**Background**

A toy company supplies own-label science kits to a large retail chain, which reopens the price every year. It wants a motorized eight-legged walking spider that a child of eight or over builds at a table and then runs on smooth indoor floors. The appeal lies in building the machine and watching how it walks. Forward walking is enough; it need not steer.

**Goals**

- Walk at 40 mm/s or more, with each foot lifting at least 10 mm.
- Let the child rebuild it for a second, longer stride without extra pieces.
- Keep the moving parts of the drive visible in the finished toy.
- Go together without tools, screws or glue. No push fit may need more than 35 N.
- Be safe to lift with one finger while the legs move.
- Cost at most 4.50 euro ex works without the cell, with tooling spread over three years.

**Constraints**

- Volume: 100,000 kits a year.
- Size when built, in either stride and at any point of the step: at most 200 mm long, 120 mm wide and 100 mm high.
- Mass: at most 150 g with the cell.
- Supply: one 1.5 V AA cell (IEC LR6, up to 14.5 mm diameter and 50.5 mm long), changed by the child without tools. Power without load is 0.27 W.
- A child may hold the legs with the toy switched on until the cell is empty. This must do no harm.
- Anything greased or soldered to the motor is finished at the factory.
- Bought parts are common catalogue types, so that they can be re-sourced at each price round.
- The toy meets EN 71 and EN 62115, including the limits on lead.

## Design

**What one cell has to move**

At the 150 g limit the toy weighs 1.5 N, carried by four feet at a time. Weight is a small load; friction in the many leg pivots is the larger one. I estimate 18 mN m at the main shaft on average and about 30 at the peak of a step, both still to be tested. The other load case is a child holding one leg, which puts the whole stall torque into one linkage.

**One motor for eight feet**

A servo for each leg would allow steering, but it needs a controller and more than 1.5 V, and eight of them would break the price. One motor therefore drives all the legs through a cross shaft.

The simplest leg is carried round on a crank without tilting, so its foot draws a circle. A 24 mm step then needs a 12 mm crank, and the body rises 12 mm at every step. I choose a six-bar linkage: crank, coupler, two rockers and leg. Its crank is only 5.5 mm long, yet the foot moves about 24 mm along the floor and lifts about 14 mm, while the body rises about 5 mm. The price is three links per leg. A second knee hole, 21.6 mm from the hip instead of 27.5, lengthens the stride to about 36 mm with the same pieces.

**Two legs on each gear**

Each side has a case of two plates holding a 16-tooth pinion and two 20-tooth crank gears, module 1. A crank gear carries one pin in each face, half a turn apart, so one foot is down while its partner swings. Four gears serve eight legs.

The gears at the two ends stand a quarter turn apart, and both sides are timed alike. Four feet then lie in one plane, and the ends change feet at different moments. The body pitches about 2° in return.

**From 11,000 rpm to a walk**

The motor is a common size-130 type: 1.5 V, 0.18 A without load, 1.15 mN m at stall, of which the fuse's resistance leaves 1.05. Laid across the body it would be 38 mm long with its shaft, but only 32 mm remain between the tabs of the inner crank pins. It therefore lies lengthwise, and a worm turns the drive through the right angle.

The worm drives an 18-tooth wheel, followed by two pairs of 13 and 31 teeth: 18 × (31/13)² = 102.4:1. I estimate 48 % efficiency when greased. That gives 1.05 × 102.4 × 0.48 = 52 mN m at stall and 20 at the motor's best point, against the 18 needed. With only one spur pair, stall torque would be 1.05 × 43 × 0.50 = 23 mN m, and the toy would stop at the peak of a step. Spur gears alone would waste less, but they need five or six pairs and a crosswise motor.

Without load the shaft would turn at 107 rpm, and the fuse takes 1 of them. Shaft speed under load is 106 × (1 − 18/52) = 69 rpm, or 55 rpm at the cranks. Two 24 mm steps a turn make 44 mm/s before slip.

At stall the output teeth carry 52/7.75 = 6.7 N, which acetal gears 3.8 mm wide bear easily: about 6.7/(3.8 × 0.5 × 0.3) = 12 MPa at the root, of some 60. The worm is nylon, so that unlike plastics rub. The cross shaft is 2.5 mm hexagon steel, because its flats key the gears without extra pieces. Its shear stress is about 16 × 52/(π × 2.5³) = 17 MPa. The steel is an unleaded grade, for the toy rules.

**Joints a child can close**

Screws are ruled out, and snap hooks at every pivot would have to flex each time. Hip, knee, elbow and upper pivot are bayonets: a 3.8 mm stud with two lugs passes a notched 4 mm eye at one angle and locks when turned. While walking, every joint stays more than 30° from its release angle.

Crank pins and lower pivots are push pins with finger tabs. A plain tight hole would make force depend on every hundredth of a millimetre. Instead the pin is 0.1 mm thinner than its hole, and three narrow ribs grip it with 0.15 mm of interference. At an estimated 2.4 N per millimetre of rib, closing a case takes as much as any fit: twelve ribs gripping over about 1 mm, or 29 N.

**Mouldings that come on runners**

At 100,000 kits a year the plastic pieces are injection moulded, and the price target shapes them. One case plate serves four places, since its spigots enter the sockets of its twin. One leg and one of each link serve both hands. Small windows under the bayonet lugs let the mould form them without slides. Family moulds put the frame and leg pieces on runners that go straight into the box, so nobody sorts or bags them.

The material is ABS in see-through grades, coloured in the melt. It is stiff enough for the links, springs enough for the snaps and leaves the gears in view. The feet are silicone sleeves cut from tube, for grip.

**Body, cell and wires**

The chassis is a 2 mm deck with the cell in a trough on top and the gearmotor below. Sprung lips stand 12.7 mm apart and hold the cell; the child pulls it out past them. A coil spring at the minus end takes up the cell's length. The handle leaves an opening about 17 mm high and 16 mm wide above the cell, midway between the inner legs.

The circuit is cell, fuse, slide switch and motor. One lead runs from the plus contact to the fuse, whose other leg is wound round a tag of the switch and soldered, one from the switch to the motor, and one from the motor through a keyhole in the deck to the minus contact. A fork on the gearbox holds the motor leads. Stall current is 1.5 V/1.4 Ω = 1.07 A, so I take a 2 A switch. The stalled motor sheds about 1 W and should warm by about 40 K. If tests bear that out, a stall alone needs no fuse, but a short between the motor leads would leave only about 0.3 Ω, and 1.5/0.3 = 5 A would heat the cell and the leads. A resettable fuse of about 0.1 Ω therefore stands before the switch. It holds 0.9 A, twice the walking current, and trips at 1.8 A, while a short gives 1.5/0.4 = 3.8 A. A lasting stall may trip it too, which only stops the toy. The lead ahead of it stays about 50 mm from anything on the minus side. The switch's unused tag is cut off, because against the fuse's free leg it would run the motor with the switch off.

The fuse stays at about 100 °C while tripped, so it hangs in air inside the switch's cover, at least 1.3 mm from the plastic. The cover is 23 mm deep; the 10 mm that the switch alone needs would leave 11 mm of the fuse bare. It is glued to the switch at the factory, since a child could pull off a cover that is only pressed on. I estimate that its outside warms by 40 K. That is still to be tested, and the fuse must be tried with the motor leads shorted before release.

**Building it, and taking it apart**

The factory presses on the worm and output gear, greases the train, closes the gearbox, solders the leads to motor, fuse and switch, and glues the cover over the last two. The child clips the gearmotor under the deck, adds switch and contacts, twists the leads through the contacts' tags, fits the handle, then fills and closes the two cases. Legs are hooked together, hung on the cases and pinned. The cases slide onto the shaft and four chassis pegs, and a brace snaps into their lower edges. Sleeves and cell come last. To change the stride, the child takes off the brace and the cases, pulls each leg's two pins, takes the leg off its case and moves the knee to the other hole.

**Check against the brief**

- Speed, 40 mm/s: 44 estimated on a fresh cell, with the fuse's resistance; to be tested. At 1.2 V it is missed: 0.8 × 106 × (1 − 18/39) = 46 rpm at the shaft, or 29 mm/s. The pivots and worm must lose less, or the buyer must say whether a fresh cell is enough.
- Foot lift, 10 mm: met, about 14 mm in the short stride and 13 in the long one.
- Second stride: met, without extra pieces. Its load must still be worked out, and the ribs' grip after refits tested.
- Visible drive: met, through the clear gearbox and the translucent plates with their open gear windows.
- No tools, screws or glue: met. Push fits, 35 N: 29 N estimated; to be tested, as are the snaps.
- One-finger lift: met in size, 17 × 16 mm for a child's finger of about 13; safety near the legs to be tested, once the gaps that close between the links are worked out.
- Size: met, at most 178 × 106 × 86 mm, with the long stride.
- Mass, 150 g: met, 134 g with the cell.
- Cell: met, in a trough 14.6 mm wide for 14.5, with 57.6 mm between the contacts for 50.5 and the spring. Power without load: the motor alone takes 1.5 × 0.18 = 0.27 W; with the gears turning it takes more, to be tested, and the buyer must say which is meant.
- Held legs: to be tested. One crank pin bears about 52 × 1.25/5.5 = 12 N or more, and the stress in pins, studs and links must first be worked out.
- Factory-finished grease and motor soldering: met.
- Common bought parts: met, with a size-130 motor, an eared slide switch, a resettable fuse with two legs and an AA cell.
- EN 71 and EN 62115: to be tested, also with the motor leads shorted and the fuse tripped. Suppliers must confirm the lead content of solder, brass and bought parts.
- Price, 4.50 euro: not costed; this must be done before release, with tooling spread over 300,000 kits. The single motor, repeated pieces, slide-free lugs and family moulds serve it.

The weak spot is the train, which loses about half the motor's power, mostly in the worm. The quarter-turn timing also costs about 2 mN m more than all gears in step.

design.py (build123d, millimetres) builds the pieces and their assembly, and ends with product, the parts list, where each made piece names the folder of its shop programs. Its other words: bodies: what moves as one, the first standing still; joins: how the copies of a body hold; joints: a tree, each at 0 in the pose drawn; loops: pins that close a linkage; couples: gears, screws, belts and cables; cables: drawn only; order: each copy with the way it comes from, and how far; show: about six seconds of the product at work; yearly: how many are made in a year; spec: the ratings, loads, sizes and flows of such a product; drives: what moves each axis; balances: it walks, flies, swims or balances. Part 1 of 2:

FILE: design.py
"""Kit: one motor walks eight six-bar legs. Millimetres and degrees."""

from math import acos, atan2, cos, degrees, dist, pi, radians, sin, tan

from build123d import *


DRAFT = 1
FINE_DRAFT = 0.6
PLAY = 0.2  # in moulded pivots and between moving layers
PUSH_PLAY = 0.1  # a pin that is pushed in by hand is this much thinner than its hole, and never strains the wall
CRUSH, CREST = 0.15, 0.05  # only the crests of the hole's three crush ribs grip it: 2.4 N a mm of rib, so the buyer pushes with 24 to 29 N
PRESS = 0.05  # interference of the worm and the output gear, nylon and acetal on steel
GRIP_LAND = 5  # straight length of a bore that grips or keys
LEAD_IN = 0.3
EDGE_R = 0.5

# Linkage, in the plane of a gear case: x outward from the cross shaft, y up
CRANK_R = 5.5
UPPER_PIVOT = (16, 16)
LOWER_PIVOT = (34, -9.5)
PIN_TO_ELBOW, ELBOW_TO_KNEE = 18.5, 22.5
COUPLER_L = PIN_TO_ELBOW + ELBOW_TO_KNEE
UPPER_ROCKER_L, LOWER_ROCKER_L = 30.5, 18
THIGH_L, SHIN_L, KNEE_BEND = 27.5, 43.5, 26

# Bayonet pivots
EYE_D = 4
STUD_D = EYE_D - PLAY
LUG_SPAN, LUG_W, LUG_T = 5.6, 1.6, 1.2
NOTCH_SPAN, NOTCH_W = 6, 2
WINDOW_SPAN, WINDOW_W = 6.2, 2  # the mould reaches the lugs through these windows

# Links
LINK_T = 2
COUPLER_W, COUPLER_NECK_W, COUPLER_BLEND_R, COUPLER_END_D, CRANK_EYE_D = 7.6, 6, 2, 8.2, 9
UPPER_ROCKER_W, UPPER_ROCKER_END_D = 10, 8.2
LOWER_ROCKER_W, LOWER_ROCKER_WEB_T, ELBOW_EYE_D, PIVOT_EYE_D = 5.8, 1.6, 8, 9.2
JOURNAL_HOLE = 5.5
LEG_T, BLADE_T, HIP_BOSS_D, KNEE_BOSS_D = 3, 1.6, 8.4, 7.4
BLADE_W = (9.4, 8.4, 2.6)  # at hip, knee and tip
RIB_W = (3.8, 3.4, 1.2)
SECOND_KNEE = (21.6, 1)
HIP_NOTCH_ANGLE, KNEE_NOTCH_ANGLE = -15, -40
SLEEVE_D, SLEEVE_BORE, SLEEVE_L = 5.5, 2.5, 13  # drawn as cut, not as the leg stretches it
SLEEVE_PAST, SLEEVE_ANGLE = 2, -37
TOE_D, TOE_TIP_D, TOE_TAPER_L, TOE_ROOT_D, TOE_ROOT_L = 3.1, 2.2, 4, 1.4, 3  # round inside the sleeve, not flat

# Side gears
SIDE_MODULE, SIDE_BACKLASH = 1, 0.2
PINION_TEETH, CRANK_TEETH = 16, 20
CRANK_X = SIDE_MODULE * (PINION_TEETH + CRANK_TEETH) / 2
SIDE_GEAR_W = 6
CRANK_HUB_W, CRANK_RIM_BORE, CRANK_BOSS_D, CRANK_WEB_T = 9, 14.6, 5.4, 3.2
PIN_HOLE, PIN_RIB_L = 3.2, 3.5
PINION_HUB_W, PINION_POCKET_D, PINION_SPOKE_W, PINION_WEB_T = 10.6, (6, 10.6), 1.4, 2

# Case plate; heights are from the middle plane of the case
CASE_Y = 32.5
PLATE_IN, PLATE_OUT = 3.3, 5.5
PLATE_MID = (PLATE_IN + PLATE_OUT) / 2
PLATE_CORNER, PLATE_FLANK, PLATE_PEAK, PLATE_SADDLE = (39, -15.5), (33.8, 3), (16.3, 22), 18
PLATE_CORNER_R = 5.5
CRANK_WINDOW_D, PINION_HOLE = 17.5, 5
PEG_AT, PEG_HOLE, PEG_RIB_L = (8, 13.5), 3.2, 1.7
PEG_BOSS_D, PEG_BOSS_TOP = 7.2, PLATE_OUT + 1
POST_D, SOCKET_D, SOCKET_DEPTH, SOCKET_RIB_L = 7.6, 5.4, 3, 1.5
PIVOT_BOSS_D, PEDESTAL_D, PLATE_LUG_ANGLE = 6.8, 7.6, 105
PRONG_AT, PRONG_D = (8.25, -13.5), 3
PRONG_CATCH, PRONG_THROAT_L = 0.35, 1.1  # the notch's mouth is offset, so that the prong springs over one ledge
PANEL_DEPTH, PANEL_R, RIM_W, SILL_W = 0.6, 0.7, 2, 2.6
SHAFT_RING_D, PEG_RING_D, PRONG_RING_D = 9.5, 10, 7
FLANK_RIB_ANGLE, PANEL_LEAST = 30, 10
LAYER_1 = PLATE_OUT + 2  # coupler and upper rocker
LAYER_2 = LAYER_1 + LINK_T + PLAY  # leg and lower rocker
LOWER_ROCKER_T = 2.4

# Push pins
HEAD_D, TAB_T, TAB_H, TAB_R = 8, 1.8, 5.5, 3
CRANK_HEAD_T, CRANK_NECK_D, CRANK_NECK_L, CRANK_SHANK_L = 1.5, 4.2, 1.5, 8.5  # the neck is too short for the coupler to slip onto it
PIVOT_HEAD_T, PIVOT_SHANK_L = 2.6, 7

# Chassis: x from the cross shaft toward the motor, z up from the shaft
DECK_TOP, DECK_T = PEG_AT[1], 2
DECK_UNDER = DECK_TOP - DECK_T
DECK_TAIL, DECK_W, DECK_R = -51, 29, 5
DECK_BOW = [(0, DECK_W / 2), (10, 16.4), (20, 17), (30, 16.1), (41, 13), (50.5, 7.8), (56, 0)]
CELL_D, CELL_L = 14.3, 50.3  # IEC LR6 (AA)
CELL_BUTTON_D, CELL_BUTTON_H = 5.1, 1.2
CELL_Z = DECK_TOP + CELL_D / 2
TROUGH_X, TROUGH_W, TROUGH_H, TROUGH_WALL = (-33, 26), 14.6, 9.5, 1.6
SWEEP_L, SWEEP_H, SWEEP_R = 5, 1.4, 15  # the side walls sweep up to the end walls
END_WALL_H, END_WALL_TOP_W = 15.5, 9
LIP_X, LIP_TOP, LIP_UNDER, LIP_WINDOW_Y = (-11.5, -1), 25.4, 24.1, (4, 7.55)
LIP_GAP = 12.7  # the lips overlap the thinnest LR6 (13.7) by 0.5 a side, and hold it with about 5 N
LIP_SLIT_W, LIP_MARGIN = 1.2, 2.5  # slits down to the deck let each lip spring as a finger
NUB_W, NUB_BARB, NUB_WINDOW = 2.4, 0.3, (2, 3.4)  # on the end walls, for the plus contact's slot and the minus contact's eyelet
NUB_H, NUB_DROP = (1.2, 3), (3.6, 0)  # plus and minus: height, and how far below the cell's axis
PEG_ROOT_D, PEG_L = 3.9, 5.5
GUSSET_T, GUSSET_H, GUSSET_Y = 1.4, 7, 19
HANDLE_Y, HANDLE_NOTCH_W = 11.7, 4.4
CLIP_X, CLIP_W, CLIP_SLOT_Y = 23.5, 10, (9.2, 12.2)
KEYHOLE_AT, KEYHOLE_D, KEYHOLE_SLOT = (35.5, 10), 2.8, 1.4
EAR_PIN_AT, EAR_PIN_D, EAR_PIN_L = (9.5, 12.3), 2.5, 3
SWITCH_X, SWITCH_WINDOW, SWITCH_RIM, SWITCH_RIM_H = -45, (4.4, 8), (11.6, 24), 1

# Handle, clip, brace, switch cover
ROD_D = 3
HANDLE_TOP, HANDLE_TOP_Y, HANDLE_R, HANDLE_WAIST = 46.5, 9.5, 4, (30.5, 36.5)
HANDLE_BEAD_D, HANDLE_BEAD_H, HANDLE_FLANGE_D, HANDLE_FLANGE_T = 4.6, 1.5, 4.8, 1
CLIP_T, CLIP_BARB, CLIP_HOOK_H = 1.4, 1.4, 3.4
BRACE_BAR_Y, BRACE_DROP, PRONG_END, KNUCKLE = 24.8, 2.2, 38, 3.6
COLLAR_D, COLLAR_L = 4, 1
COVER, COVER_H, COVER_WALL, COVER_EAR_D, COVER_EAR_H, COVER_SLOT_W, COVER_SLOT_H = (9, 13.4), 23, 1.1, 4.6, 3, 8, 8.4  # deep enough for the fuse, which hangs below the slot
COVER_RIB_L = 2

# Slide switch with ears, holes 15 apart
SWITCH_BODY, SWITCH_PLATE, SWITCH_HOLES, SWITCH_HOLE_D = (5.7, 10.5, 5), (5.7, 19.5, 0.4), 15, 2
SWITCH_LEVER, SWITCH_LEVER_H, SWITCH_TRAVEL, SWITCH_TAG = 3, 6, 3, (1.4, 0.4, 2.6)
SWITCH_POCKET = 2
SWITCH_PEG_HOLE, SWITCH_PEG_L = 1.9, 3.4

# Resettable fuse, under the switch
FUSE, FUSE_R, FUSE_DROP = (3, 7.4, 12.2), 3, 8.8
FUSE_LEGS = (5.1, 0.5, 3.3)  # apart, thick and long; one winds twice round the switch's outer tag

# Motor, size 130
MOTOR_D, MOTOR_FLATS, MOTOR_L, MOTOR_CAP_L = 20.1, 15.1, 25, 5
MOTOR_BOSS, MOTOR_REAR_BOSS, MOTOR_SHAFT = (6.15, 1.7), (10, 2.3), (2, 10)
MOTOR_BLOCK, MOTOR_TAG_Z = (8.5, 1.4), 2.5
MOTOR_X = 32
MOTOR_RPM, MOTOR_RATED, MOTOR_STALL = 11000, 0.0004, 0.00105  # N m at the best point, and at stall on a fresh cell behind the fuse

# Gearbox: x toward the motor, y up, z toward the base half
MODULE, BACKLASH = 0.5, 0.1
WHEEL_TEETH, WHEEL_PINION_TEETH, MIDDLE_TEETH, MIDDLE_PINION_TEETH, OUTPUT_TEETH = 18, 13, 31, 13, 31
SHIFT = 0.3  # modules, out on the two pinions and in on their wheels, so that the centres stay standard
GREASE, EFFICIENCY = "silicone grease NLGI 2, 0.2 g", 0.48  # at friction 0.08 the worm passes 53 %, each spur stage 95 %
WORM_PITCH_D, WORM_L, WORM_X, WORM_BACKLASH = 5, 12, 17, 0.09  # single start, right hand, thinned to cross the straight teeth of its wheel
WORM_BORE, WORM_VENT = MOTOR_SHAFT[0] - PRESS, 1.2
WORM_SEAT_L = WORM_X + WORM_L - (MOTOR_X - MOTOR_SHAFT[1])  # the motor's shaft stops on the step between the two
MIDDLE_ANGLE = -12
WHEEL_Z, MIDDLE_Z, OUTPUT_Z, MIDDLE_PINION_Z = (-1.5, 1.5), (-6, -3.5), (-3, 0.8), 1
HUB_Z, HUB_D = (-6.1, 1.6), 4.2
RUN_PLAY = 0.1  # in the gearbox's bores and seats, and between the shaft's flats and the pinions
OUTPUT_SEAT_D, OUTPUT_SEAT_FLOOR, OUTPUT_BOSS_D = 4.5, 8.3, 7  # the hubs end in the shaft's journals
OUTPUT_HUB_D, OUTPUT_SHOULDER, OUTPUT_END = {1: 5.6, -1: 4.8}, {1: 5.6, -1: 6.2}, {1: 7.4, -1: 8}  # toward base and lid; the base takes the thrust on the shoulder, so the gated end runs free
OUTPUT_POCKET_D, OUTPUT_POCKET_DEPTH = (5.6, 11.4), 1
AXLE_D, AXLE_L, AXLE_CONE = 2, 15.6, 0.5
SHAFT_AF, SHAFT_L, SHAFT_HOLE = 2.5, 80, 3.5
BOX_X, BOX_Y, BOX_HALF_W, BOX_WALL, BOX_R = (-12, MOTOR_X), (-14, DECK_UNDER), 9, 1.3, 2.5
BOX_INNER = BOX_HALF_W - BOX_WALL
NOSE_PAD, KEEL_X, KEEL_W, PAD_H = (14, 9), (4, 17.5), 5, 0.4  # raised fields across the seam, on the nose and underneath
BEARING_BOSS_D, SHAFT_BOSS_D, SHAFT_BOSS_H = 4.6, 5.6, 1.2
DOWEL_BOSS_D, DOWEL_HOLE, DOWEL_L, DOWEL_RIB_L, DOWEL_INSET = 4, 2, 3.2, 1.8, 2.5  # the dowels guide the lid for 1.6 before their ribs grip
BAND_END, CRADLE_EDGE = 46, 5.5
EAR_D, EAR_T, EAR_CENTRE, EAR_SLOT_L = 10, 1.5, 10.5, 4
FORK_X, FORK, FORK_GAP = 44, (3, 5.4, 3), 2.8

# Cell contacts
CONTACT_T, CONTACT_D, CONTACT_BEND_R = 0.46, 11, 0.4
EYELET_HOLE, EYELET_H = 4, 1
DOME_D, DOME_H = 3, 0.6  # on the plus contact; the cell's button rides up its flank
CATCH_SLOT = (3.6, 1.6)
STRAP_W, STRAP_TOP, STRAP_GAP, STRAP_BACK_L, TAG_L, TAG_HOLE = 4, 6.6, 1.4, 3.5, 4, 1.5
TAG_CORNER_R = 1
CONTACT_X = (TROUGH_X[0] - PLAY / 4, TROUGH_X[1] + PLAY / 4)  # against the drafted end walls
SPRING_WIRE, SPRING_D, SPRING_COILS, SPRING_FREE = 0.5, 5.4, 4, 11  # wound straight, not conical
SPRING_L = CONTACT_X[1] - CONTACT_X[0] - 2 * CONTACT_T - DOME_H - CELL_L
LEAD_D = 1.2

CRANK_ANGLES = {"left": 153, "right": 243}  # of the outer pins, the inner ones opposite; both sides are timed alike, so that four feet lie in one plane
TAB_ANGLES = {"left": (55, 80), "right": (-15, 90)}  # crank pin, pivot pin


def polar(length, angle, start=(0, 0)):
    return start[0] + length * cos(radians(angle)), start[1] + length * sin(radians(angle))


def bearing(start, end):
    return degrees(atan2(end[1] - start[1], end[0] - start[0]))


def apex(a, from_a, b, from_b):
    """The corner of a triangle, to the left of the line from a to b."""
    base = dist(a, b)
    return polar(from_a, bearing(a, b) + degrees(acos((from_a**2 + base**2 - from_b**2) / (2 * from_a * base))), a)


def linkage(crank):
    """Crank pin, elbow, knee and hip of a leg at that crank angle."""
    pin = polar(CRANK_R, crank, (CRANK_X, 0))
    elbow = apex(pin, PIN_TO_ELBOW, LOWER_PIVOT, LOWER_ROCKER_L)
    knee = polar(COUPLER_L, bearing(pin, elbow), pin)
    return pin, elbow, knee, apex(UPPER_PIVOT, UPPER_ROCKER_L, knee, THIGH_L)


def meshed(angle, teeth, mate_teeth, toward):
    """The turn of a gear that lies in direction `toward` of one that is turned by `angle`."""
    return toward + 180 + 180 / mate_teeth - (angle - toward) * teeth / mate_teeth


def pair(at):
    return [(-at[0], at[1]), at]


LEG_TIP = polar(SHIN_L, -KNEE_BEND, (THIGH_L, 0))
SOLE = polar(SLEEVE_PAST, SLEEVE_ANGLE, LEG_TIP)
SOLE_PLACE = Pos(*SOLE) * Rot(0, 0, SLEEVE_ANGLE) * Rot(0, -90, 0)
SHAFT_ANGLE = meshed(CRANK_ANGLES["right"], CRANK_TEETH, PINION_TEETH, 180)
MIDDLE_AT = polar(MODULE * (OUTPUT_TEETH + MIDDLE_PINION_TEETH) / 2, MIDDLE_ANGLE)
WHEEL_DROP = (WORM_PITCH_D + MODULE * WHEEL_TEETH) / 2
WHEEL_REACH = MODULE * (MIDDLE_TEETH + WHEEL_PINION_TEETH) / 2
WHEEL_AT = (MIDDLE_AT[0] + (WHEEL_REACH**2 - (WHEEL_DROP + MIDDLE_AT[1]) ** 2) ** 0.5, -WHEEL_DROP)
WORM_LEAD = pi * MODULE
RATIO = WHEEL_TEETH * MIDDLE_TEETH / WHEEL_PINION_TEETH * OUTPUT_TEETH / MIDDLE_PINION_TEETH
DOWELS = [(x, y) for x in (BOX_X[0] + DOWEL_INSET, BOX_X[1] - DOWEL_INSET) for y in (BOX_Y[0] + DOWEL_INSET, BOX_Y[1] - DOWEL_INSET)]
UP = (Align.CENTER, Align.CENTER, Align.MIN)
DOWN = (Align.CENTER, Align.CENTER, Align.MAX)


# Shared features


def gear_outline(module, teeth, backlash, shift=0):
    """Involute teeth of 20 degrees; the first points along x."""
    pitch = module * teeth / 2
    base, root, tip = pitch * cos(radians(20)), pitch + (shift - 1.25) * module, pitch + (shift + 1) * module
    thickness = (pi / 2 + 2 * shift * tan(radians(20))) * module - backlash / 2

    def half_angle(r):
        pressure = acos(min(base / r, 1))
        return degrees(thickness / (2 * pitch) + tan(radians(20)) - radians(20) - tan(pressure) + pressure)

    radii = (max(base, root), (max(base, root) + tip) / 2, tip)
    with BuildLine() as tooth:
        for way in (-1, 1):
            ThreePointArc(*[polar(r, way * half_angle(r)) for r in radii])
            if base > root:
                Line(*[polar(r, way * half_angle(base)) for r in (root, base)])
        Line(*[polar(tip, way * half_angle(tip)) for way in (-1, 1)])
        Line(polar(root, half_angle(root)), polar(root, 360 / teeth - half_angle(root)))
    with BuildSketch() as outline:
        make_face([edge.rotate(Axis.Z, 360 * k / teeth) for k in range(teeth) for edge in tooth.edges()])
    return outline.sketch


def hexagon(across_flats):
    with BuildSketch() as outline:
        RegularPolygon(across_flats / 2, 6, major_radius=False)
    return outline.sketch


def keyhole(angle=0):
    """A bayonet eye: the notches pass the lugs of a stud."""
    with BuildSketch() as outline:
        Circle(NOTCH_SPAN / 2)
        Rectangle(NOTCH_SPAN + 1, NOTCH_W, rotation=angle, mode=Mode.INTERSECT)
        Circle(EYE_D / 2)
    return outline.sketch


def lug_window(base_t, link_t):
    """The room for the mould's blades: through a base under z = 0, up to the lugs."""
    with BuildPart() as window:
        with BuildSketch(Plane.XY.offset(-base_t)):
            Circle(WINDOW_SPAN / 2)
            Rectangle(WINDOW_SPAN + 1, WINDOW_W, mode=Mode.INTERSECT)
        extrude(amount=base_t + link_t + 2 * PLAY, taper=FINE_DRAFT)
    return window.part


def stud(base_t, link_t):
    """A bayonet stud for a link of that thickness, its lugs along x; its root bridges the window in the base under z = 0."""
    under = link_t + 2 * PLAY
    with BuildPart() as part:
        with Locations((0, 0, under)):
            Cylinder(LUG_SPAN / 2, LUG_T, align=UP)
        chamfer(part.edges().sort_by(Axis.Z)[-1], LEAD_IN)
        Box(LUG_SPAN + 1, LUG_W, under + LUG_T, align=UP, mode=Mode.INTERSECT)
        add(tapered(STUD_D, under + LUG_T + LEAD_IN + PLAY, FINE_DRAFT))
        chamfer(part.edges().sort_by(Axis.Z)[-1], LEAD_IN)
        add(tapered(STUD_D, base_t, FINE_DRAFT), rotation=(180, 0, 0))
    return part.part


def tapered(bottom_d, height, draft=DRAFT):
    """A drafted boss or hole on z = 0."""
    with BuildPart() as part:
        Cone(bottom_d / 2, bottom_d / 2 - height * tan(radians(draft)), height, align=UP)
    return part.part


def peg(diameter, length):
    """A plain peg on z = 0, with a lead-in at its tip."""
    with BuildPart() as part:
        Cylinder(diameter / 2, length, align=UP)
        chamfer(part.edges().sort_by(Axis.Z)[-1], LEAD_IN)
    return part.part


def crush_ribs(hole_d, length):
    """Three V ribs for the wall of a push-fit hole, rising from z = 0; their narrow crests lie on one circle."""
    crest_r = (hole_d - PUSH_PLAY - CRUSH) / 2
    with BuildPart() as ribs:
        with BuildSketch():
            with PolarLocations(crest_r - CREST, 3, start_angle=90):
                Polygon((0, 0), polar(EDGE_R, -30), polar(EDGE_R, 30), align=None)
            Circle(crest_r, mode=Mode.SUBTRACT)
        extrude(amount=length)
    return ribs.part


def mouth(hole_d, width=LEAD_IN):
    """The lead-in of a hole that runs down from z = 0."""
    with BuildPart() as cone:
        Cone(hole_d / 2 - PLAY, hole_d / 2 + width, width + PLAY, align=DOWN)
    return cone.part


def waisted(diameter, length, land):
    """A through hole about z = 0, formed by two core pins: straight over the land, drafted toward both mouths."""
    r, wide = diameter / 2, diameter / 2 + (length - land) / 2 * tan(radians(FINE_DRAFT))
    half = [(r, land / 2), (wide, length / 2 - LEAD_IN), (wide + LEAD_IN, length / 2), (0, length / 2)]
    with BuildPart() as hole:
        with BuildSketch(Plane.XZ):
            Polygon(*half, *[(x, -z) for x, z in reversed(half)], align=None)
        revolve(axis=Axis.Z)
    return hole.part


def hub(diameter, length):
    """A hub about z = 0, drafted both ways from the parting."""
    with BuildPart() as part:
        add(tapered(diameter, length / 2, FINE_DRAFT))
        add(tapered(diameter, length / 2, FINE_DRAFT), rotation=(180, 0, 0))
        chamfer(flat_edges(part.part), PLAY)
    return part.part


def flat_edges(part):
    """The edges of the top and bottom faces."""
    faces = part.faces().filter_by(Plane.XY).sort_by(Axis.Z)
    return faces[0].outer_wire().edges() + faces[-1].outer_wire().edges()


# Legs


def crescent(widths):
    """The curved outline through hip, knee and tip."""
    with BuildSketch() as outline:
        with BuildLine():
            spine = ThreePointArc((0, 0), (THIGH_L, 0), LEG_TIP, mode=Mode.PRIVATE)
            middles = [spine @ 0, Vector(THIGH_L, 0), spine @ 1]
            radial = [(p - spine.arc_center).normalized() * w / 2 for p, w in zip(middles, widths)]
            for way in (1, -1):
                ThreePointArc(*[p + r * way for p, r in zip(middles, radial)])
            for k, turn in ((0, 90), (2, -90)):
                ThreePointArc(middles[k] + radial[k], middles[k] + radial[k].rotate(Axis.Z, turn), middles[k] - radial[k])
        make_face()
    return outline.sketch


def toe():
    """Along z, from the sole of the sleeve; its root fades into the rib."""
    with BuildPart() as part:
        with BuildSketch(Plane.XZ):
            tip, root = SLEEVE_PAST - 1, SLEEVE_L + TOE_ROOT_L
            Polygon((0, tip), (TOE_TIP_D / 2, tip), (TOE_D / 2, tip + TOE_TAPER_L), (TOE_D / 2, SLEEVE_L), (TOE_ROOT_D / 2, root), (0, root), align=None)
        revolve(axis=Axis.Z)
    return part.part


def make_leg():
    with BuildPart() as leg:
        with BuildSketch(Plane.XY.offset(-BLADE_T / 2)):
            add(crescent(BLADE_W))
        extrude(amount=BLADE_T)
        chamfer(flat_edges(leg.part), LEAD_IN)
        with BuildSketch():
            add(crescent(RIB_W))
            Circle(HIP_BOSS_D / 2)
            with Locations((THIGH_L, 0), SECOND_KNEE):
                Circle(KNEE_BOSS_D / 2)
        extrude(amount=LEG_T / 2, both=True)
        with Locations(SOLE_PLACE):  # the blade ends at the sleeve, and the rib goes on as a round toe
            Cylinder(SLEEVE_D, SLEEVE_L, align=UP, mode=Mode.SUBTRACT)
            add(toe())
        with BuildSketch():
            add(keyhole(HIP_NOTCH_ANGLE))
            with Locations((THIGH_L, 0), SECOND_KNEE):
                add(keyhole(KNEE_NOTCH_ANGLE))
        extrude(amount=LEG_T, both=True, mode=Mode.SUBTRACT)
    return leg.part


COUPLER_STUDS = [(PIN_TO_ELBOW, LOWER_ROCKER_T), (COUPLER_L, LEG_T)]


def make_coupler():
    with BuildPart() as coupler:
        with BuildSketch() as outline:
            with BuildLine():
                for way in (1, -1):
                    ThreePointArc((0, way * COUPLER_NECK_W / 2), (COUPLER_L / 2, way * COUPLER_W / 2), (COUPLER_L, way * COUPLER_NECK_W / 2))
                for x in (0, COUPLER_L):
                    Line((x, -COUPLER_NECK_W / 2), (x, COUPLER_NECK_W / 2))
            make_face()
            Circle(CRANK_EYE_D / 2)
            with Locations((COUPLER_L, 0)):
                Circle(COUPLER_END_D / 2)
            fillet([v for v in outline.vertices() if 0 < v.X < COUPLER_L and abs(v.Y) > 1], COUPLER_BLEND_R)
        extrude(amount=LINK_T)
        fillet(flat_edges(coupler.part), EDGE_R)
        Cylinder(JOURNAL_HOLE / 2, LINK_T, align=UP, mode=Mode.SUBTRACT)
        chamfer([e for e in coupler.edges().filter_by(GeomType.CIRCLE) if abs(e.radius - JOURNAL_HOLE / 2) < 0.01], LEAD_IN)
        for x, link_t in COUPLER_STUDS:
            with Locations((x, 0, LINK_T)):
                add(lug_window(LINK_T, link_t), mode=Mode.SUBTRACT)
                add(stud(LINK_T, link_t))
    return coupler.part


def make_upper_rocker():
    end_r, shoulder = UPPER_ROCKER_END_D / 2, 97  # the bowed sides leave the round ends at this angle
    with BuildPart() as rocker:
        with BuildSketch():
            with BuildLine():
                for way in (1, -1):
                    ThreePointArc(polar(end_r, way * shoulder), (UPPER_ROCKER_L / 2, way * UPPER_ROCKER_W / 2), polar(end_r, way * (180 - shoulder), (UPPER_ROCKER_L, 0)))
                CenterArc((0, 0), end_r, shoulder, 360 - 2 * shoulder)
                CenterArc((UPPER_ROCKER_L, 0), end_r, shoulder - 180, 360 - 2 * shoulder)
            make_face()
        extrude(amount=LINK_T)
        chamfer(flat_edges(rocker.part), LEAD_IN)
        extrude(keyhole(), LINK_T, mode=Mode.SUBTRACT)
        with Locations((UPPER_ROCKER_L, 0, LINK_T)):
            add(lug_window(LINK_T, LEG_T), mode=Mode.SUBTRACT)
            add(stud(LINK_T, LEG_T))
    return rocker.part


def make_lower_rocker():
    with BuildPart() as rocker:
        with BuildSketch():
            with Locations((LOWER_ROCKER_L / 2, 0)):
                Rectangle(LOWER_ROCKER_L, LOWER_ROCKER_W)
        extrude(amount=LOWER_ROCKER_WEB_T / 2, both=True)
        fillet(rocker.edges().filter_by(Axis.X), EDGE_R)
        for x, diameter in ((0, PIVOT_EYE_D), (LOWER_ROCKER_L, ELBOW_EYE_D)):
            with BuildPart(Location((x, 0, 0))) as eye:
                Cylinder(diameter / 2, LOWER_ROCKER_T)
                fillet(eye.edges().filter_by(GeomType.CIRCLE), LEAD_IN)
        with BuildSketch():
            Circle(JOURNAL_HOLE / 2)
            with Locations((LOWER_ROCKER_L, 0)):
                add(keyhole())
        extrude(amount=LOWER_ROCKER_T, both=True, mode=Mode.SUBTRACT)
        chamfer([e for e in rocker.edges().filter_by(GeomType.CIRCLE) if abs(e.radius - JOURNAL_HOLE / 2) < 0.01], LEAD_IN)
    return rocker.part


def make_foot_sleeve():
    """A length of silicone tube."""
    with BuildPart() as sleeve:
        Cylinder(SLEEVE_D / 2, SLEEVE_L, align=UP)
        Cylinder(SLEEVE_BORE / 2, SLEEVE_L, align=UP, mode=Mode.SUBTRACT)
    return sleeve.part


def push_pin(steps, shank_l):
    """Turned about z from (diameter, length) steps that rise from the shoulder at z = 0; the finger tab lies in the xz plane."""
    with BuildPart() as pin:
        add(peg(PIN_HOLE - PUSH_PLAY, shank_l), rotation=(180, 0, 0))
        top = 0
        for diameter, length in steps:
            with Locations((0, 0, top)):
                Cylinder(diameter / 2, length, align=UP)
            top += length
        chamfer(pin.faces().sort_by(Axis.Z)[-1].edges(), LEAD_IN)
        with BuildSketch(Plane.XZ) as tab:
            with Locations((0, top + TAB_H / 2)):
                Rectangle(HEAD_D - 3 * LEAD_IN, TAB_H)
            fillet(tab.vertices().group_by(Axis.Y)[-1], TAB_R)
        extrude(amount=TAB_T / 2, both=True)
    return pin.part


CRANK_PIN_STEPS = [(CRANK_NECK_D, CRANK_NECK_L), (JOURNAL_HOLE - PLAY, LAYER_2 - CRANK_HUB_W / 2 - CRANK_NECK_L), (HEAD_D, CRANK_HEAD_T)]
PIVOT_PIN_STEPS = [(JOURNAL_HOLE - PLAY, LOWER_ROCKER_T + 2 * PLAY), (HEAD_D, PIVOT_HEAD_T)]  # the journal is on the pin, not on the plate


def make_crank_pin():
    return push_pin(CRANK_PIN_STEPS, CRANK_SHANK_L)


def make_pivot_pin():
    return push_pin(PIVOT_PIN_STEPS, PIVOT_SHANK_L)


# Gear cases


def both_faces(width):
    """The two faces of a wheel, their normals inward."""
    return [Plane((0, 0, way * width / 2), x_dir=(1, 0, 0), z_dir=(0, 0, -way)) for way in (1, -1)]


def crank_pockets():
    """The four hollows between the rim and the five bosses, sunk from z = 0."""
    depth = (CRANK_HUB_W - CRANK_WEB_T) / 2
    with BuildPart() as pockets:
        add(tapered(CRANK_RIM_BORE, depth))
        add(tapered(CRANK_BOSS_D + 2 * PLAY, depth, -DRAFT), mode=Mode.SUBTRACT)
        with PolarLocations(CRANK_R, 4):
            add(tapered(CRANK_BOSS_D, depth, -DRAFT), mode=Mode.SUBTRACT)
        fillet([e for e in pockets.edges() if e.bounding_box().size.Z > depth / 2], EDGE_R)
    return pockets.part


def make_crank_gear():
    with BuildPart() as gear:
        extrude(gear_outline(SIDE_MODULE, CRANK_TEETH, SIDE_BACKLASH), SIDE_GEAR_W / 2, both=True)
        with Locations(*both_faces(SIDE_GEAR_W)):  # the rims that run in the plates' windows
            add(tapered(CRANK_WINDOW_D - PLAY, (CRANK_HUB_W - SIDE_GEAR_W) / 2, 3 * DRAFT), rotation=(180, 0, 0))
        chamfer(flat_edges(gear.part), PLAY)
        with Locations(*both_faces(CRANK_HUB_W)):
            add(crank_pockets(), mode=Mode.SUBTRACT)
        with Locations((0, 0), *PolarLocations(CRANK_R, 4).locations):
            add(waisted(PIN_HOLE, CRANK_HUB_W, GRIP_LAND), mode=Mode.SUBTRACT)
        with Locations((0, 0, -PIN_RIB_L / 2)), PolarLocations(CRANK_R, 4):
            add(crush_ribs(PIN_HOLE, PIN_RIB_L))
    return gear.part


def hex_bore(across_flats, length):
    """A bore for the hexagon cross shaft, with a lead-in at both ends."""
    with BuildPart() as bore:
        extrude(hexagon(across_flats), GRIP_LAND / 2, both=True)
        extrude(bore.faces().filter_by(Plane.XY), (length - GRIP_LAND) / 2, taper=-FINE_DRAFT)
        for way in (0, 180):
            with Locations(Rot(way, 0, 0) * Pos(0, 0, length / 2)):
                add(mouth(across_flats))
    return bore.part


def make_pinion():
    """Keyed by the hexagon and free to slide on it: the two plates place it, and fitting a case pushes neither it nor the shaft."""
    with BuildPart() as pinion:
        add(hub(PINION_HOLE - PLAY / 2, PINION_HUB_W))
        extrude(gear_outline(SIDE_MODULE, PINION_TEETH, SIDE_BACKLASH), SIDE_GEAR_W / 2, both=True)
        with BuildSketch(*both_faces(SIDE_GEAR_W)) as pockets:
            Circle(PINION_POCKET_D[1] / 2)
            Circle(PINION_POCKET_D[0] / 2, mode=Mode.SUBTRACT)
            for angle in (0, 90):
                Rectangle(PINION_POCKET_D[1] + 1, PINION_SPOKE_W, rotation=angle, mode=Mode.SUBTRACT)
            fillet(pockets.vertices(), EDGE_R)
        extrude(amount=(SIDE_GEAR_W - PINION_WEB_T) / 2, mode=Mode.SUBTRACT)
        add(hex_bore(SHAFT_AF + RUN_PLAY, PINION_HUB_W), mode=Mode.SUBTRACT)
    return pinion.part


def plate_outline():
    with BuildSketch() as outline:
        with BuildLine():
            Line(*pair(PLATE_CORNER))
            for k in (0, 1):
                ThreePointArc(*[pair(p)[k] for p in (PLATE_CORNER, PLATE_FLANK, PLATE_PEAK)])
            ThreePointArc(pair(PLATE_PEAK)[0], (0, PLATE_SADDLE), PLATE_PEAK)
        make_face()
        fillet(outline.vertices(), PLATE_CORNER_R)
    return outline.sketch


def plate_panels():
    """The sunk fields between the rim, the rings and the ribs of the outer face."""
    with BuildSketch() as panels:
        add(plate_outline())
        offset(amount=-RIM_W)
        with Locations((0, PLATE_CORNER[1])):
            Rectangle(2 * PLATE_CORNER[0], 2 * SILL_W, mode=Mode.SUBTRACT)
        with Locations((0, PLATE_SADDLE)):
            Rectangle(2 * PEG_AT[0], 2 * SILL_W, mode=Mode.SUBTRACT)
        rings = [((CRANK_X, 0), CRANK_WINDOW_D + 2 * RIM_W), (PEG_AT, PEG_RING_D), (PRONG_AT, PRONG_RING_D), (UPPER_PIVOT, PEG_RING_D + RIM_W), (LOWER_PIVOT, PEG_RING_D + RIM_W)]
        for at, diameter in rings:
            with Locations(*pair(at)):
                Circle(diameter / 2, mode=Mode.SUBTRACT)
        Circle(SHAFT_RING_D / 2, mode=Mode.SUBTRACT)
        Rectangle(2 * CRANK_X, RIM_W, mode=Mode.SUBTRACT)
        for way in (1, -1):
            for toward in (FLANK_RIB_ANGLE, bearing((CRANK_X, 0), LOWER_PIVOT), bearing((CRANK_X, 0), PRONG_AT)):
                x, y = polar(CRANK_X / 2, toward, (CRANK_X, 0))
                with Locations((way * x, y)):
                    Rectangle(CRANK_X, RIM_W, rotation=way * toward, mode=Mode.SUBTRACT)
        add([field for field in panels.faces() if field.area > PANEL_LEAST], mode=Mode.REPLACE)
        fillet(panels.vertices(), PANEL_R)
    return panels.sketch


PEDESTAL_H = LAYER_1 - PLAY - PLATE_IN
PIVOT_BOSS_TOP = LAYER_2 - PLAY
PEG_LAND, PIVOT_LAND = PEG_BOSS_TOP - EDGE_R - PEG_RIB_L, PIVOT_BOSS_TOP - EDGE_R - PIN_RIB_L
PLATE_STUDS = [Pos(x, y, LAYER_1 - PLAY) * Rot(0, 0, PLATE_LUG_ANGLE if x > 0 else 180 - PLATE_LUG_ANGLE) for x, y in pair(UPPER_PIVOT)]
PLATE_SPIGOTS = [pair(PEG_AT)[0], LOWER_PIVOT]
PLATE_SOCKETS = [PEG_AT, pair(LOWER_PIVOT)[0]]


def make_case_plate():
    """Two of these close a case: each one's spigots enter the other's sockets."""
    with BuildPart() as plate:
        with BuildSketch(Plane.XY.offset(PLATE_IN)):
            add(plate_outline())
        extrude(amount=PLATE_OUT - PLATE_IN)
        fillet(flat_edges(plate.part), EDGE_R)
        with BuildSketch(Plane.XY.offset(PLATE_OUT)):
            add(plate_panels())
        extrude(amount=-PANEL_DEPTH, mode=Mode.SUBTRACT)
        with Locations(*[(x, y, PLATE_OUT) for x, y in pair(LOWER_PIVOT)]):
            add(tapered(PIVOT_BOSS_D, PIVOT_BOSS_TOP - PLATE_OUT))
        with Locations(*[(x, y, PLATE_OUT) for x, y in pair(PEG_AT)]):
            add(tapered(PEG_BOSS_D, PEG_BOSS_TOP - PLATE_OUT))
        with Locations(*[(x, y, PLATE_OUT) for x, y in pair(UPPER_PIVOT)]):
            add(tapered(PEDESTAL_D, LAYER_1 - PLAY - PLATE_OUT))
        with Locations(*[(x, y, PLATE_IN) for x, y in PLATE_SPIGOTS + PLATE_SOCKETS]):
            add(tapered(POST_D, PLATE_IN), rotation=(180, 0, 0))
        with Locations(*PLATE_SPIGOTS):
            add(peg(SOCKET_D - PUSH_PLAY, SOCKET_DEPTH - PLAY), rotation=(180, 0, 0))
        with Locations(*PLATE_SOCKETS):
            Cylinder(SOCKET_D / 2, SOCKET_DEPTH, align=UP, mode=Mode.SUBTRACT)
        with BuildSketch():
            Circle(PINION_HOLE / 2)
            with Locations(*pair((CRANK_X, 0))):
                Circle(CRANK_WINDOW_D / 2)
            with Locations(*pair(PEG_AT)):
                Circle(PEG_HOLE / 2)
            with Locations(*pair(LOWER_PIVOT)):
                Circle(PIN_HOLE / 2)
            seat_r, throat = (PRONG_D + PLAY) / 2, (PRONG_AT[0] + PRONG_CATCH + PLAY / 2, PRONG_AT[1] - PRONG_THROAT_L)
            with Locations(*pair(PRONG_AT), *pair(throat)):
                Circle(seat_r)
            with Locations(*pair(throat)):
                Polygon((-seat_r, 0), (-seat_r - 1, -2), (seat_r + 1, -2), (seat_r, 0), align=None)
        extrude(amount=LAYER_2, both=True, mode=Mode.SUBTRACT)
        for at, diameter, land, top, draft in ((PEG_AT, PEG_HOLE, PEG_LAND, PEG_BOSS_TOP, 2 * DRAFT), (LOWER_PIVOT, PIN_HOLE, PIVOT_LAND, PIVOT_BOSS_TOP, FINE_DRAFT)):
            with Locations(*[(x, y, top) for x, y in pair(at)]):
                add(mouth(diameter, 2 * PLAY), mode=Mode.SUBTRACT)
            with Locations(*[(x, y, land) for x, y in pair(at)]):  # drafted both ways from the foot of the ribs, whose crests run straight
                add(tapered(diameter, top - land, -FINE_DRAFT), mode=Mode.SUBTRACT)
                add(tapered(diameter, land + SOCKET_DEPTH, -draft), rotation=(180, 0, 0), mode=Mode.SUBTRACT)
                add(crush_ribs(diameter, top - land - EDGE_R))
        with Locations(*[(x, y, SOCKET_DEPTH - SOCKET_RIB_L) for x, y in PLATE_SOCKETS]):
            add(crush_ribs(SOCKET_D, SOCKET_RIB_L))
        with Locations(*PLATE_STUDS):
            add(lug_window(PEDESTAL_H, LINK_T), mode=Mode.SUBTRACT)
            add(stud(PEDESTAL_H, LINK_T))
    return plate.part


# Chassis


def floor_windows():
    """The openings in the trough's floor through which the mould forms the lips for the cell and the nubs for the contacts."""
    with BuildPart() as windows:
        with BuildSketch(Plane.XY.offset(DECK_UNDER)):
            with Locations(*[(sum(LIP_X) / 2, way * sum(LIP_WINDOW_Y) / 2) for way in (1, -1)]):
                Rectangle(LIP_X[1] - LIP_X[0] + 1, LIP_WINDOW_Y[1] - LIP_WINDOW_Y[0])
        extrude(amount=LIP_UNDER - DECK_UNDER, taper=FINE_DRAFT)
        for x, way, height, drop in zip(TROUGH_X, (1, -1), NUB_H, NUB_DROP):
            with BuildSketch(Plane.XY.offset(DECK_UNDER)):
                with Locations((x + way * (NUB_WINDOW[0] / 2 - 2 * PLAY), 0)):
                    Rectangle(*NUB_WINDOW)
            extrude(amount=CELL_Z - drop - height / 2 - DECK_UNDER, taper=FINE_DRAFT)
    return windows.part


def make_chassis():
    trough_mid, trough_l = sum(TROUGH_X) / 2, TROUGH_X[1] - TROUGH_X[0]
    outer_y = TROUGH_W / 2 + TROUGH_WALL
    with BuildPart() as chassis:
        with BuildSketch(Plane.XY.offset(DECK_UNDER)) as deck:
            with BuildLine():
                for way in (1, -1):
                    Spline([(x, way * y) for x, y in DECK_BOW], tangents=[(1, way / 4), (0, -way)], tangent_scalars=[1, 0.8])
                Polyline((0, DECK_W / 2), (DECK_TAIL, DECK_W / 2), (DECK_TAIL, -DECK_W / 2), (0, -DECK_W / 2))
            make_face()
            fillet(deck.vertices().group_by(Axis.X)[0], DECK_R)
            for way in (1, -1):
                with Locations((0, way * HANDLE_Y)):
                    Circle((ROD_D + PLAY) / 2, mode=Mode.SUBTRACT)
                    Polygon(*[(side * w / 2, way * y) for side, w, y in ((-1, ROD_D + PLAY, 0), (1, ROD_D + PLAY, 0), (1, HANDLE_NOTCH_W, 4), (-1, HANDLE_NOTCH_W, 4))][::way], align=None, mode=Mode.SUBTRACT)
                with Locations((CLIP_X, way * sum(CLIP_SLOT_Y) / 2)):
                    Rectangle(CLIP_W + 2 * PLAY, CLIP_SLOT_Y[1] - CLIP_SLOT_Y[0], mode=Mode.SUBTRACT)
            with Locations(KEYHOLE_AT):
                Circle(KEYHOLE_D / 2, mode=Mode.SUBTRACT)
                Rectangle(KEYHOLE_SLOT, KEYHOLE_AT[1], align=(Align.CENTER, Align.MIN), mode=Mode.SUBTRACT)
            with Locations((SWITCH_X, 0)):
                Rectangle(*SWITCH_WINDOW, mode=Mode.SUBTRACT)
        extrude(amount=DECK_T)

        # Trough, with its tall end walls, lips and nubs
        with BuildPart() as trough:
            with BuildSketch(Plane.XY.offset(DECK_TOP)):
                with Locations((trough_mid, 0)):
                    Rectangle(trough_l + 2 * TROUGH_WALL, 2 * outer_y)
            extrude(amount=END_WALL_H, taper=FINE_DRAFT)
            with BuildSketch(Plane.XY.offset(DECK_TOP)):
                with Locations((trough_mid, 0)):
                    Rectangle(trough_l, TROUGH_W)
            extrude(amount=END_WALL_H, taper=-FINE_DRAFT, mode=Mode.SUBTRACT)
            wall_top, top = DECK_TOP + TROUGH_H, DECK_TOP + END_WALL_H
            with BuildSketch(Plane.XZ) as side_cut:
                slit = [(LIP_SLIT_W + 2 * PLAY, wall_top), (LIP_SLIT_W + PLAY, DECK_TOP), (PLAY, DECK_TOP), (0, LIP_TOP)]
                finger = [(LIP_X[0] - LIP_MARGIN - out, z) for out, z in slit] + [(LIP_X[1] + LIP_MARGIN + out, z) for out, z in reversed(slit)]
                rise = [(0.3, top), (1, wall_top + SWEEP_H), (1 + SWEEP_L, wall_top)]
                Polygon(*[(TROUGH_X[0] + inward, z) for inward, z in rise], *finger, *[(TROUGH_X[1] - inward, z) for inward, z in reversed(rise)], align=None)
                level = side_cut.vertices().filter_by_position(Axis.Y, wall_top - PLAY, wall_top + PLAY).sort_by(Axis.X)
                fillet([level[0], level[-1]], SWEEP_R)
            extrude(amount=DECK_W, both=True, mode=Mode.SUBTRACT)
            with BuildSketch(Plane.YZ):
                for way in (1, -1):
                    Polygon(*[(way * y, z) for y, z in ((outer_y + 1, wall_top), (outer_y + 1, top), (END_WALL_TOP_W / 2, top))][::way], align=None)
                seat = CELL_Z + STRAP_TOP - CONTACT_T - CONTACT_BEND_R
                Polygon((-STRAP_W / 2 - 0.1, seat), (STRAP_W / 2 + 0.1, seat), (STRAP_W / 2 + LEAD_IN, top), (-STRAP_W / 2 - LEAD_IN, top), align=None)
            extrude(amount=DECK_TAIL, both=True, mode=Mode.SUBTRACT)
        with BuildSketch(Plane.YZ.offset(LIP_X[0])):
            for way in (1, -1):
                lip = ((LIP_GAP / 2, LIP_UNDER), (outer_y - 1, LIP_UNDER), (outer_y - 1, LIP_TOP), (TROUGH_W / 2, LIP_TOP), (LIP_GAP / 2, LIP_UNDER + LEAD_IN))
                Polygon(*[(way * y, z) for y, z in lip][::way], align=None)
        extrude(amount=LIP_X[1] - LIP_X[0])
        with BuildSketch(Plane.XZ):
            for x, way, height, drop in zip(CONTACT_X, (1, -1), NUB_H, NUB_DROP):
                nub = ((-LEAD_IN, -height / 2), (NUB_BARB, -height / 2), (NUB_BARB, LEAD_IN - height / 2), (-LEAD_IN, height / 2))
                Polygon(*[(x + way * out, CELL_Z - drop + z) for out, z in nub][::way], align=None)
        extrude(amount=NUB_W / 2, both=True)
        add(floor_windows(), mode=Mode.SUBTRACT)

        # Pegs for the gear cases, with gussets
        shoulder = CASE_Y - PEG_BOSS_TOP
        for way in (1, -1):
            for x, z in pair(PEG_AT):
                start = outer_y - EDGE_R if x > LIP_X[1] else outer_y + LIP_SLIT_W  # it stands clear of the lip's finger
                with Locations(Location((x, way * start, z), (-90 * way, 0, 0))):
                    Cylinder(PEG_ROOT_D / 2, shoulder - start, align=UP)
                    add(peg(PEG_HOLE - PUSH_PLAY, shoulder + PEG_L - start))
                with BuildPart() as gusset:
                    with BuildSketch(Plane.XY.offset(z)):
                        with Locations((x, way * (start + GUSSET_Y) / 2)):
                            Rectangle(GUSSET_T, GUSSET_Y - start)
                    extrude(amount=GUSSET_H, taper=FINE_DRAFT)
                    slope = atan2(GUSSET_H - 1, GUSSET_Y - outer_y)
                    split(bisect_by=Plane((x, way * GUSSET_Y, z + 1), z_dir=(0, way * sin(slope), cos(slope))), keep=Keep.BOTTOM)

        # Underside: pins for the gearbox's ears, pegs and rim for the switch
        with Locations(*[(EAR_PIN_AT[0], way * EAR_PIN_AT[1], DECK_UNDER) for way in (1, -1)]):
            add(peg(EAR_PIN_D - LEAD_IN, EAR_PIN_L), rotation=(180, 0, 0))
        with Locations(*[(SWITCH_X, way * SWITCH_HOLES / 2, DECK_UNDER) for way in (1, -1)]):
            add(peg(SWITCH_PEG_HOLE - PUSH_PLAY, SWITCH_PEG_L), rotation=(180, 0, 0))
        with BuildSketch(Plane.XY.offset(DECK_UNDER)):
            with Locations((SWITCH_X, 0)):
                RectangleRounded(*SWITCH_RIM, 3)
                RectangleRounded(SWITCH_RIM[0] - 2, SWITCH_RIM[1] - 2, 2, mode=Mode.SUBTRACT)
        extrude(amount=-SWITCH_RIM_H)
    return chassis.part


def make_handle():
    with BuildPart() as handle:
        with BuildLine(Plane.YZ) as path:
            side = [(HANDLE_Y, DECK_UNDER - 1), (HANDLE_Y, HANDLE_WAIST[0]), (HANDLE_TOP_Y, HANDLE_WAIST[1]), (HANDLE_TOP_Y, HANDLE_TOP)]
            FilletPolyline(*side, *[(-y, z) for y, z in reversed(side)], radius=HANDLE_R)
        with BuildSketch(Plane(path.line @ 0, z_dir=path.line % 0)):
            Circle(ROD_D / 2)
        sweep()
        for way in (1, -1):
            with Locations((0, way * HANDLE_Y, DECK_TOP)):  # the bead stands on the deck
                Cylinder(HANDLE_BEAD_D / 2, HANDLE_BEAD_H, align=UP)
                with Locations((0, 0, HANDLE_BEAD_H)):
                    Cone(HANDLE_BEAD_D / 2, ROD_D / 2 - PLAY, HANDLE_BEAD_H, align=UP)
            with Locations((0, way * HANDLE_Y, DECK_UNDER - PLAY)):  # the flange catches under it
                Cylinder(HANDLE_FLANGE_D / 2, HANDLE_FLANGE_T, align=DOWN)
    return handle.part


def make_gearbox_clip():
    """Lies in the yz plane; the legs splay, so that they can spring inward through the slots."""
    foot, outer, ledge, hook = BOX_HALF_W + PLAY / 2, CLIP_SLOT_Y[1], DECK_TOP + PLAY, DECK_TOP + CLIP_HOOK_H
    side = [(foot, BOX_Y[0]), (outer - CLIP_T, DECK_UNDER), (outer - CLIP_T, hook), (outer - LEAD_IN, hook), (outer + CLIP_BARB, ledge + EDGE_R), (outer + CLIP_BARB, ledge), (outer, ledge), (outer, DECK_UNDER), (foot + CLIP_T, BOX_Y[0] - CLIP_T)]
    with BuildPart() as clip:
        with BuildSketch(Plane.YZ) as profile:
            Polygon(*[(-y, z) for y, z in side], *reversed(side), align=None)
            corners = profile.vertices().group_by(Axis.Y)
            fillet(corners[0], CLIP_T + 1)
            fillet([v for v in profile.vertices() if abs(v.Y - BOX_Y[0]) < 0.01 and abs(abs(v.X) - foot) < 0.01], 1)
        extrude(amount=CLIP_W / 2, both=True, taper=FINE_DRAFT)
    return clip.part


def make_brace():
    """Ties the lower edges of the two cases; the cross lies lower than the prongs, to pass under the gearbox."""
    x, z = PRONG_AT
    low = z - BRACE_DROP
    with BuildPart() as knuckle:
        Box(KNUCKLE, KNUCKLE, BRACE_DROP + ROD_D + PLAY)
        chamfer(knuckle.faces().sort_by(Axis.Z)[-1].edges(), KNUCKLE / 4)
    with BuildPart() as brace:
        for way in (1, -1):
            with Locations(Pos(0, 0, low) * Rot(0, 0, way * degrees(atan2(x, BRACE_BAR_Y))) * Rot(90, 0, 0)):
                Cylinder(ROD_D / 2, 2 * dist((0, 0), (x, BRACE_BAR_Y)))
            with Locations(Location((0, way * BRACE_BAR_Y, low), (0, 90, 0))):
                Cylinder((ROD_D - PLAY) / 2, 2 * x)
            for side in (1, -1):
                with Locations(Location((side * x, way * BRACE_BAR_Y, z), (-90 * way, 0, 0))):
                    add(peg(PRONG_D, PRONG_END - BRACE_BAR_Y))
                with Locations((side * (x - PRONG_D / 2), way * (CASE_Y - PLATE_MID), z)):  # a flat clears the inner plate's ledge, where the prong is too short to spring
                    Box(2 * PRONG_CATCH + PLAY, PLATE_OUT - PLATE_IN + 1, PRONG_D, mode=Mode.SUBTRACT)
                with Locations((side * x, way * BRACE_BAR_Y, low + BRACE_DROP / 2)):
                    add(knuckle.part)
                for face in (1, -1):  # a collar inside each plate
                    with Locations(Location((side * x, way * (CASE_Y + face * (PLATE_IN - COLLAR_L / 2 - LEAD_IN)), z), (90, 0, 0))):
                        Cylinder(COLLAR_D / 2, COLLAR_L)
    return brace.part


def cover_room():
    """The inside of the switch cover, with the slot for the leads."""
    with BuildPart() as room:
        with BuildSketch():
            RectangleRounded(COVER[0] - 2 * COVER_WALL, COVER[1] - 2 * COVER_WALL, EDGE_R)
        extrude(amount=COVER_WALL - COVER_H, taper=FINE_DRAFT)
        with BuildSketch():
            with Locations((COVER[0] / 2, 0)):
                Rectangle(4 * COVER_WALL, COVER_SLOT_W)
        extrude(amount=-COVER_SLOT_H, taper=2 * DRAFT)
    return room.part

def make_switch_cover():
    with BuildPart() as cover:
        with BuildSketch():
            RectangleRounded(*COVER, COVER_WALL + EDGE_R)
        extrude(amount=-COVER_H, taper=FINE_DRAFT)
        fillet(cover.faces().sort_by(Axis.Z)[0].edges(), 1)
        with Locations(*[(0, way * SWITCH_HOLES / 2) for way in (1, -1)]):
            add(tapered(COVER_EAR_D, COVER_EAR_H), rotation=(180, 0, 0))
            Cylinder(SWITCH_PEG_HOLE / 2, COVER_EAR_H + 1, align=DOWN, mode=Mode.SUBTRACT)
            add(crush_ribs(SWITCH_PEG_HOLE, COVER_RIB_L), rotation=(180, 0, 0))
        add(cover_room(), mode=Mode.SUBTRACT)
    return cover.part


# Gearbox


def box_prism(side, inset, depth):
    """The gear room's outline, shrunk by inset and drafted toward that side."""
    with BuildPart() as prism:
        with BuildSketch():
            with Locations((sum(BOX_X) / 2, sum(BOX_Y) / 2)):
                RectangleRounded(BOX_X[1] - BOX_X[0] - 2 * inset, BOX_Y[1] - BOX_Y[0] - 2 * inset, BOX_R - inset)
        extrude(amount=side * depth, taper=FINE_DRAFT)
    return prism.part


def along_motor(side, diameter, flat, start, end, grows=False):
    """Half a bar on the motor's axis, flattened at that depth; its ends are drafted."""
    with BuildPart() as bar:
        with BuildSketch():
            with Locations(((start + end) / 2, 0)):
                Rectangle(end - start, 2 * diameter)
        extrude(amount=side * flat, taper=-FINE_DRAFT if grows else FINE_DRAFT)
        with Locations(Location(((start + end) / 2, 0, 0), (0, 90, 0))):
            Cylinder(diameter / 2, end - start + 2, mode=Mode.INTERSECT)
    return bar.part


MOTOR_END = MOTOR_X + MOTOR_L + PLAY
CRADLE_END = {1: MOTOR_END + BOX_WALL + PLAY, -1: BAND_END}


def motor_room(side):
    """The cradle for the 130 can, the hole for its front boss, and the cut-away sides of the long half."""
    with BuildPart() as room:
        add(along_motor(side, MOTOR_D + PLAY, (MOTOR_FLATS + PLAY) / 2, MOTOR_X - PLAY / 2, MOTOR_END))
        add(along_motor(side, MOTOR_BOSS[0] + PLAY / 2, MOTOR_D, MOTOR_X - 2 * BOX_WALL, MOTOR_X + 1))
        if side > 0:
            add(along_motor(side, 2 * MOTOR_D, CRADLE_EDGE, BAND_END, CRADLE_END[side] + 2))
    return room.part


def ear_slot(side, length):
    """The slot for the deck's pin, which stands at its outer end; along y, up from under the ear."""
    with BuildPart() as slot:
        middle = side * (EAR_PIN_AT[1] - (EAR_SLOT_L - EAR_PIN_D) / 2)
        with BuildSketch(Plane((EAR_PIN_AT[0], DECK_UNDER - EAR_T - PLAY, middle), x_dir=(0, 0, 1), z_dir=(0, 1, 0))):
            SlotOverall(EAR_SLOT_L, EAR_PIN_D)
        extrude(amount=length)
    return slot.part


def gearbox_half(side):
    flip = (0 if side > 0 else 180, 0, 0)
    back = (180 if side > 0 else 0, 0, 0)
    with BuildPart() as half:
        add(box_prism(side, 0, BOX_HALF_W))
        fillet(half.faces().sort_by(Axis.Z)[-1 if side > 0 else 0].edges(), BOX_WALL + PLAY)
        for at, size, width in (((BOX_X[0], sum(BOX_Y) / 2), (2 * PAD_H, NOSE_PAD[0]), NOSE_PAD[1]), ((sum(KEEL_X) / 2, BOX_Y[0]), (KEEL_X[1] - KEEL_X[0], 2 * PAD_H), KEEL_W)):
            with BuildSketch():
                with Locations(at):
                    Rectangle(*size)
            extrude(amount=side * width / 2, taper=DRAFT)
        add(along_motor(side, 2 * DECK_UNDER - PLAY, BOX_HALF_W, MOTOR_X - BOX_R, CRADLE_END[side]))
        add(box_prism(side, BOX_WALL, BOX_INNER), mode=Mode.SUBTRACT)

        # Ear that sits on the deck's pin
        with BuildPart() as ear:
            with BuildSketch(Plane.XY.offset(side * BOX_INNER)):
                with Locations((EAR_PIN_AT[0], DECK_UNDER - PLAY / 2 - EAR_T / 2)):
                    Rectangle(EAR_D + 1, EAR_T)
            extrude(amount=side * EAR_D, taper=FINE_DRAFT)
            with Locations(Location((EAR_PIN_AT[0], DECK_UNDER, side * EAR_CENTRE), (90, 0, 0))):
                Cylinder(EAR_D / 2, EAR_D, mode=Mode.INTERSECT)
            with BuildSketch(Plane.XY.offset(side * BOX_INNER)):
                with Locations((EAR_PIN_AT[0], DECK_UNDER - PLAY / 2 - EAR_T / 2)):
                    Rectangle(EAR_D, EAR_T)
            extrude(amount=side * (EAR_CENTRE - BOX_INNER), taper=FINE_DRAFT)
            add(ear_slot(side, EAR_D), mode=Mode.SUBTRACT)

        # Bearing of the output gear
        boss_face = OUTPUT_SHOULDER[side] + PLAY
        with Locations((0, 0, side * BOX_INNER)):
            add(tapered(OUTPUT_BOSS_D, BOX_INNER - boss_face), rotation=back)
        with Locations((0, 0, side * BOX_HALF_W)):
            add(tapered(SHAFT_BOSS_D, SHAFT_BOSS_H), rotation=flip)
        Cylinder(SHAFT_HOLE / 2, 3 * BOX_HALF_W, mode=Mode.SUBTRACT)
        Cylinder(OUTPUT_SEAT_D / 2, 2 * OUTPUT_SEAT_FLOOR, mode=Mode.SUBTRACT)
        with Locations((0, 0, side * boss_face)):
            add(mouth(OUTPUT_SEAT_D), rotation=back, mode=Mode.SUBTRACT)

        # The axles stand 6 deep in long bosses of the base, so their free ends stray 0.15 at most; cones in the lid find them within 0.8
        boss_face, floor = (HUB_Z[1] + PLAY, BOX_INNER) if side > 0 else (PLAY - HUB_Z[0], AXLE_L - BOX_INNER + PLAY)
        seat_d = AXLE_D + RUN_PLAY / 2
        for x, y in (MIDDLE_AT, WHEEL_AT):
            with Locations((x, y, side * BOX_INNER)):
                add(tapered(BEARING_BOSS_D, BOX_INNER - boss_face, FINE_DRAFT), rotation=back)
            with Locations((x, y)):
                Cylinder(seat_d / 2, 2 * floor, mode=Mode.SUBTRACT)
            with Locations((x, y, side * boss_face)):
                add(mouth(seat_d, LEAD_IN if side > 0 else AXLE_CONE), rotation=back, mode=Mode.SUBTRACT)

        # Dowels in the base, their holes in the lid
        with Locations(*[(x, y, side * BOX_INNER) for x, y in DOWELS]):
            add(tapered(DOWEL_BOSS_D, BOX_INNER, FINE_DRAFT), rotation=back)
        if side > 0:
            with Locations(*DOWELS):
                add(peg(DOWEL_HOLE - PUSH_PLAY, DOWEL_L), rotation=back)
        else:
            with Locations(*DOWELS):
                Cylinder(DOWEL_HOLE / 2, DOWEL_L + PLAY, align=DOWN, mode=Mode.SUBTRACT)
                add(mouth(DOWEL_HOLE), mode=Mode.SUBTRACT)
            with Locations(*[(x, y, -DOWEL_L - PLAY) for x, y in DOWELS]):
                add(crush_ribs(DOWEL_HOLE, DOWEL_RIB_L))
        add(motor_room(side), mode=Mode.SUBTRACT)

        if side < 0:  # fork that holds the motor's leads
            with BuildSketch(Plane.XY.offset(-BOX_HALF_W)):
                with Locations((FORK_X, 0)):
                    Rectangle(*FORK[:2])
                    Rectangle(FORK[0], FORK_GAP, mode=Mode.SUBTRACT)
            extrude(amount=-FORK[2], taper=DRAFT)
    return half.part


def make_gearbox_base():
    return gearbox_half(1)


def make_gearbox_lid():
    return gearbox_half(-1)


def cluster_gear(wheel, wheel_z, pinion_teeth, pinion_z):
    """A wheel of that outline with its pinion; it runs on an axle in a straight bore."""
    with BuildPart() as gear:
        with Locations((0, 0, HUB_Z[0])):
            Cylinder(HUB_D / 2, HUB_Z[1] - HUB_Z[0], align=UP)
        for outline, (low, high) in ((wheel, wheel_z), (gear_outline(MODULE, pinion_teeth, BACKLASH, SHIFT), pinion_z)):
            with BuildSketch(Plane.XY.offset(low)):
                add(outline)
            extrude(amount=high - low)
        Hole((AXLE_D + RUN_PLAY) / 2)
        chamfer(gear.edges().filter_by(GeomType.CIRCLE).filter_by(lambda edge: edge.is_closed).group_by(SortBy.RADIUS)[0], PLAY)
    return gear.part


def make_worm_wheel():
    return cluster_gear(gear_outline(MODULE, WHEEL_TEETH, BACKLASH), WHEEL_Z, WHEEL_PINION_TEETH, (MIDDLE_Z[0], WHEEL_Z[0]))


def make_middle_gear():
    return cluster_gear(gear_outline(MODULE, MIDDLE_TEETH, BACKLASH, -SHIFT), MIDDLE_Z, MIDDLE_PINION_TEETH, (MIDDLE_Z[1], MIDDLE_PINION_Z))
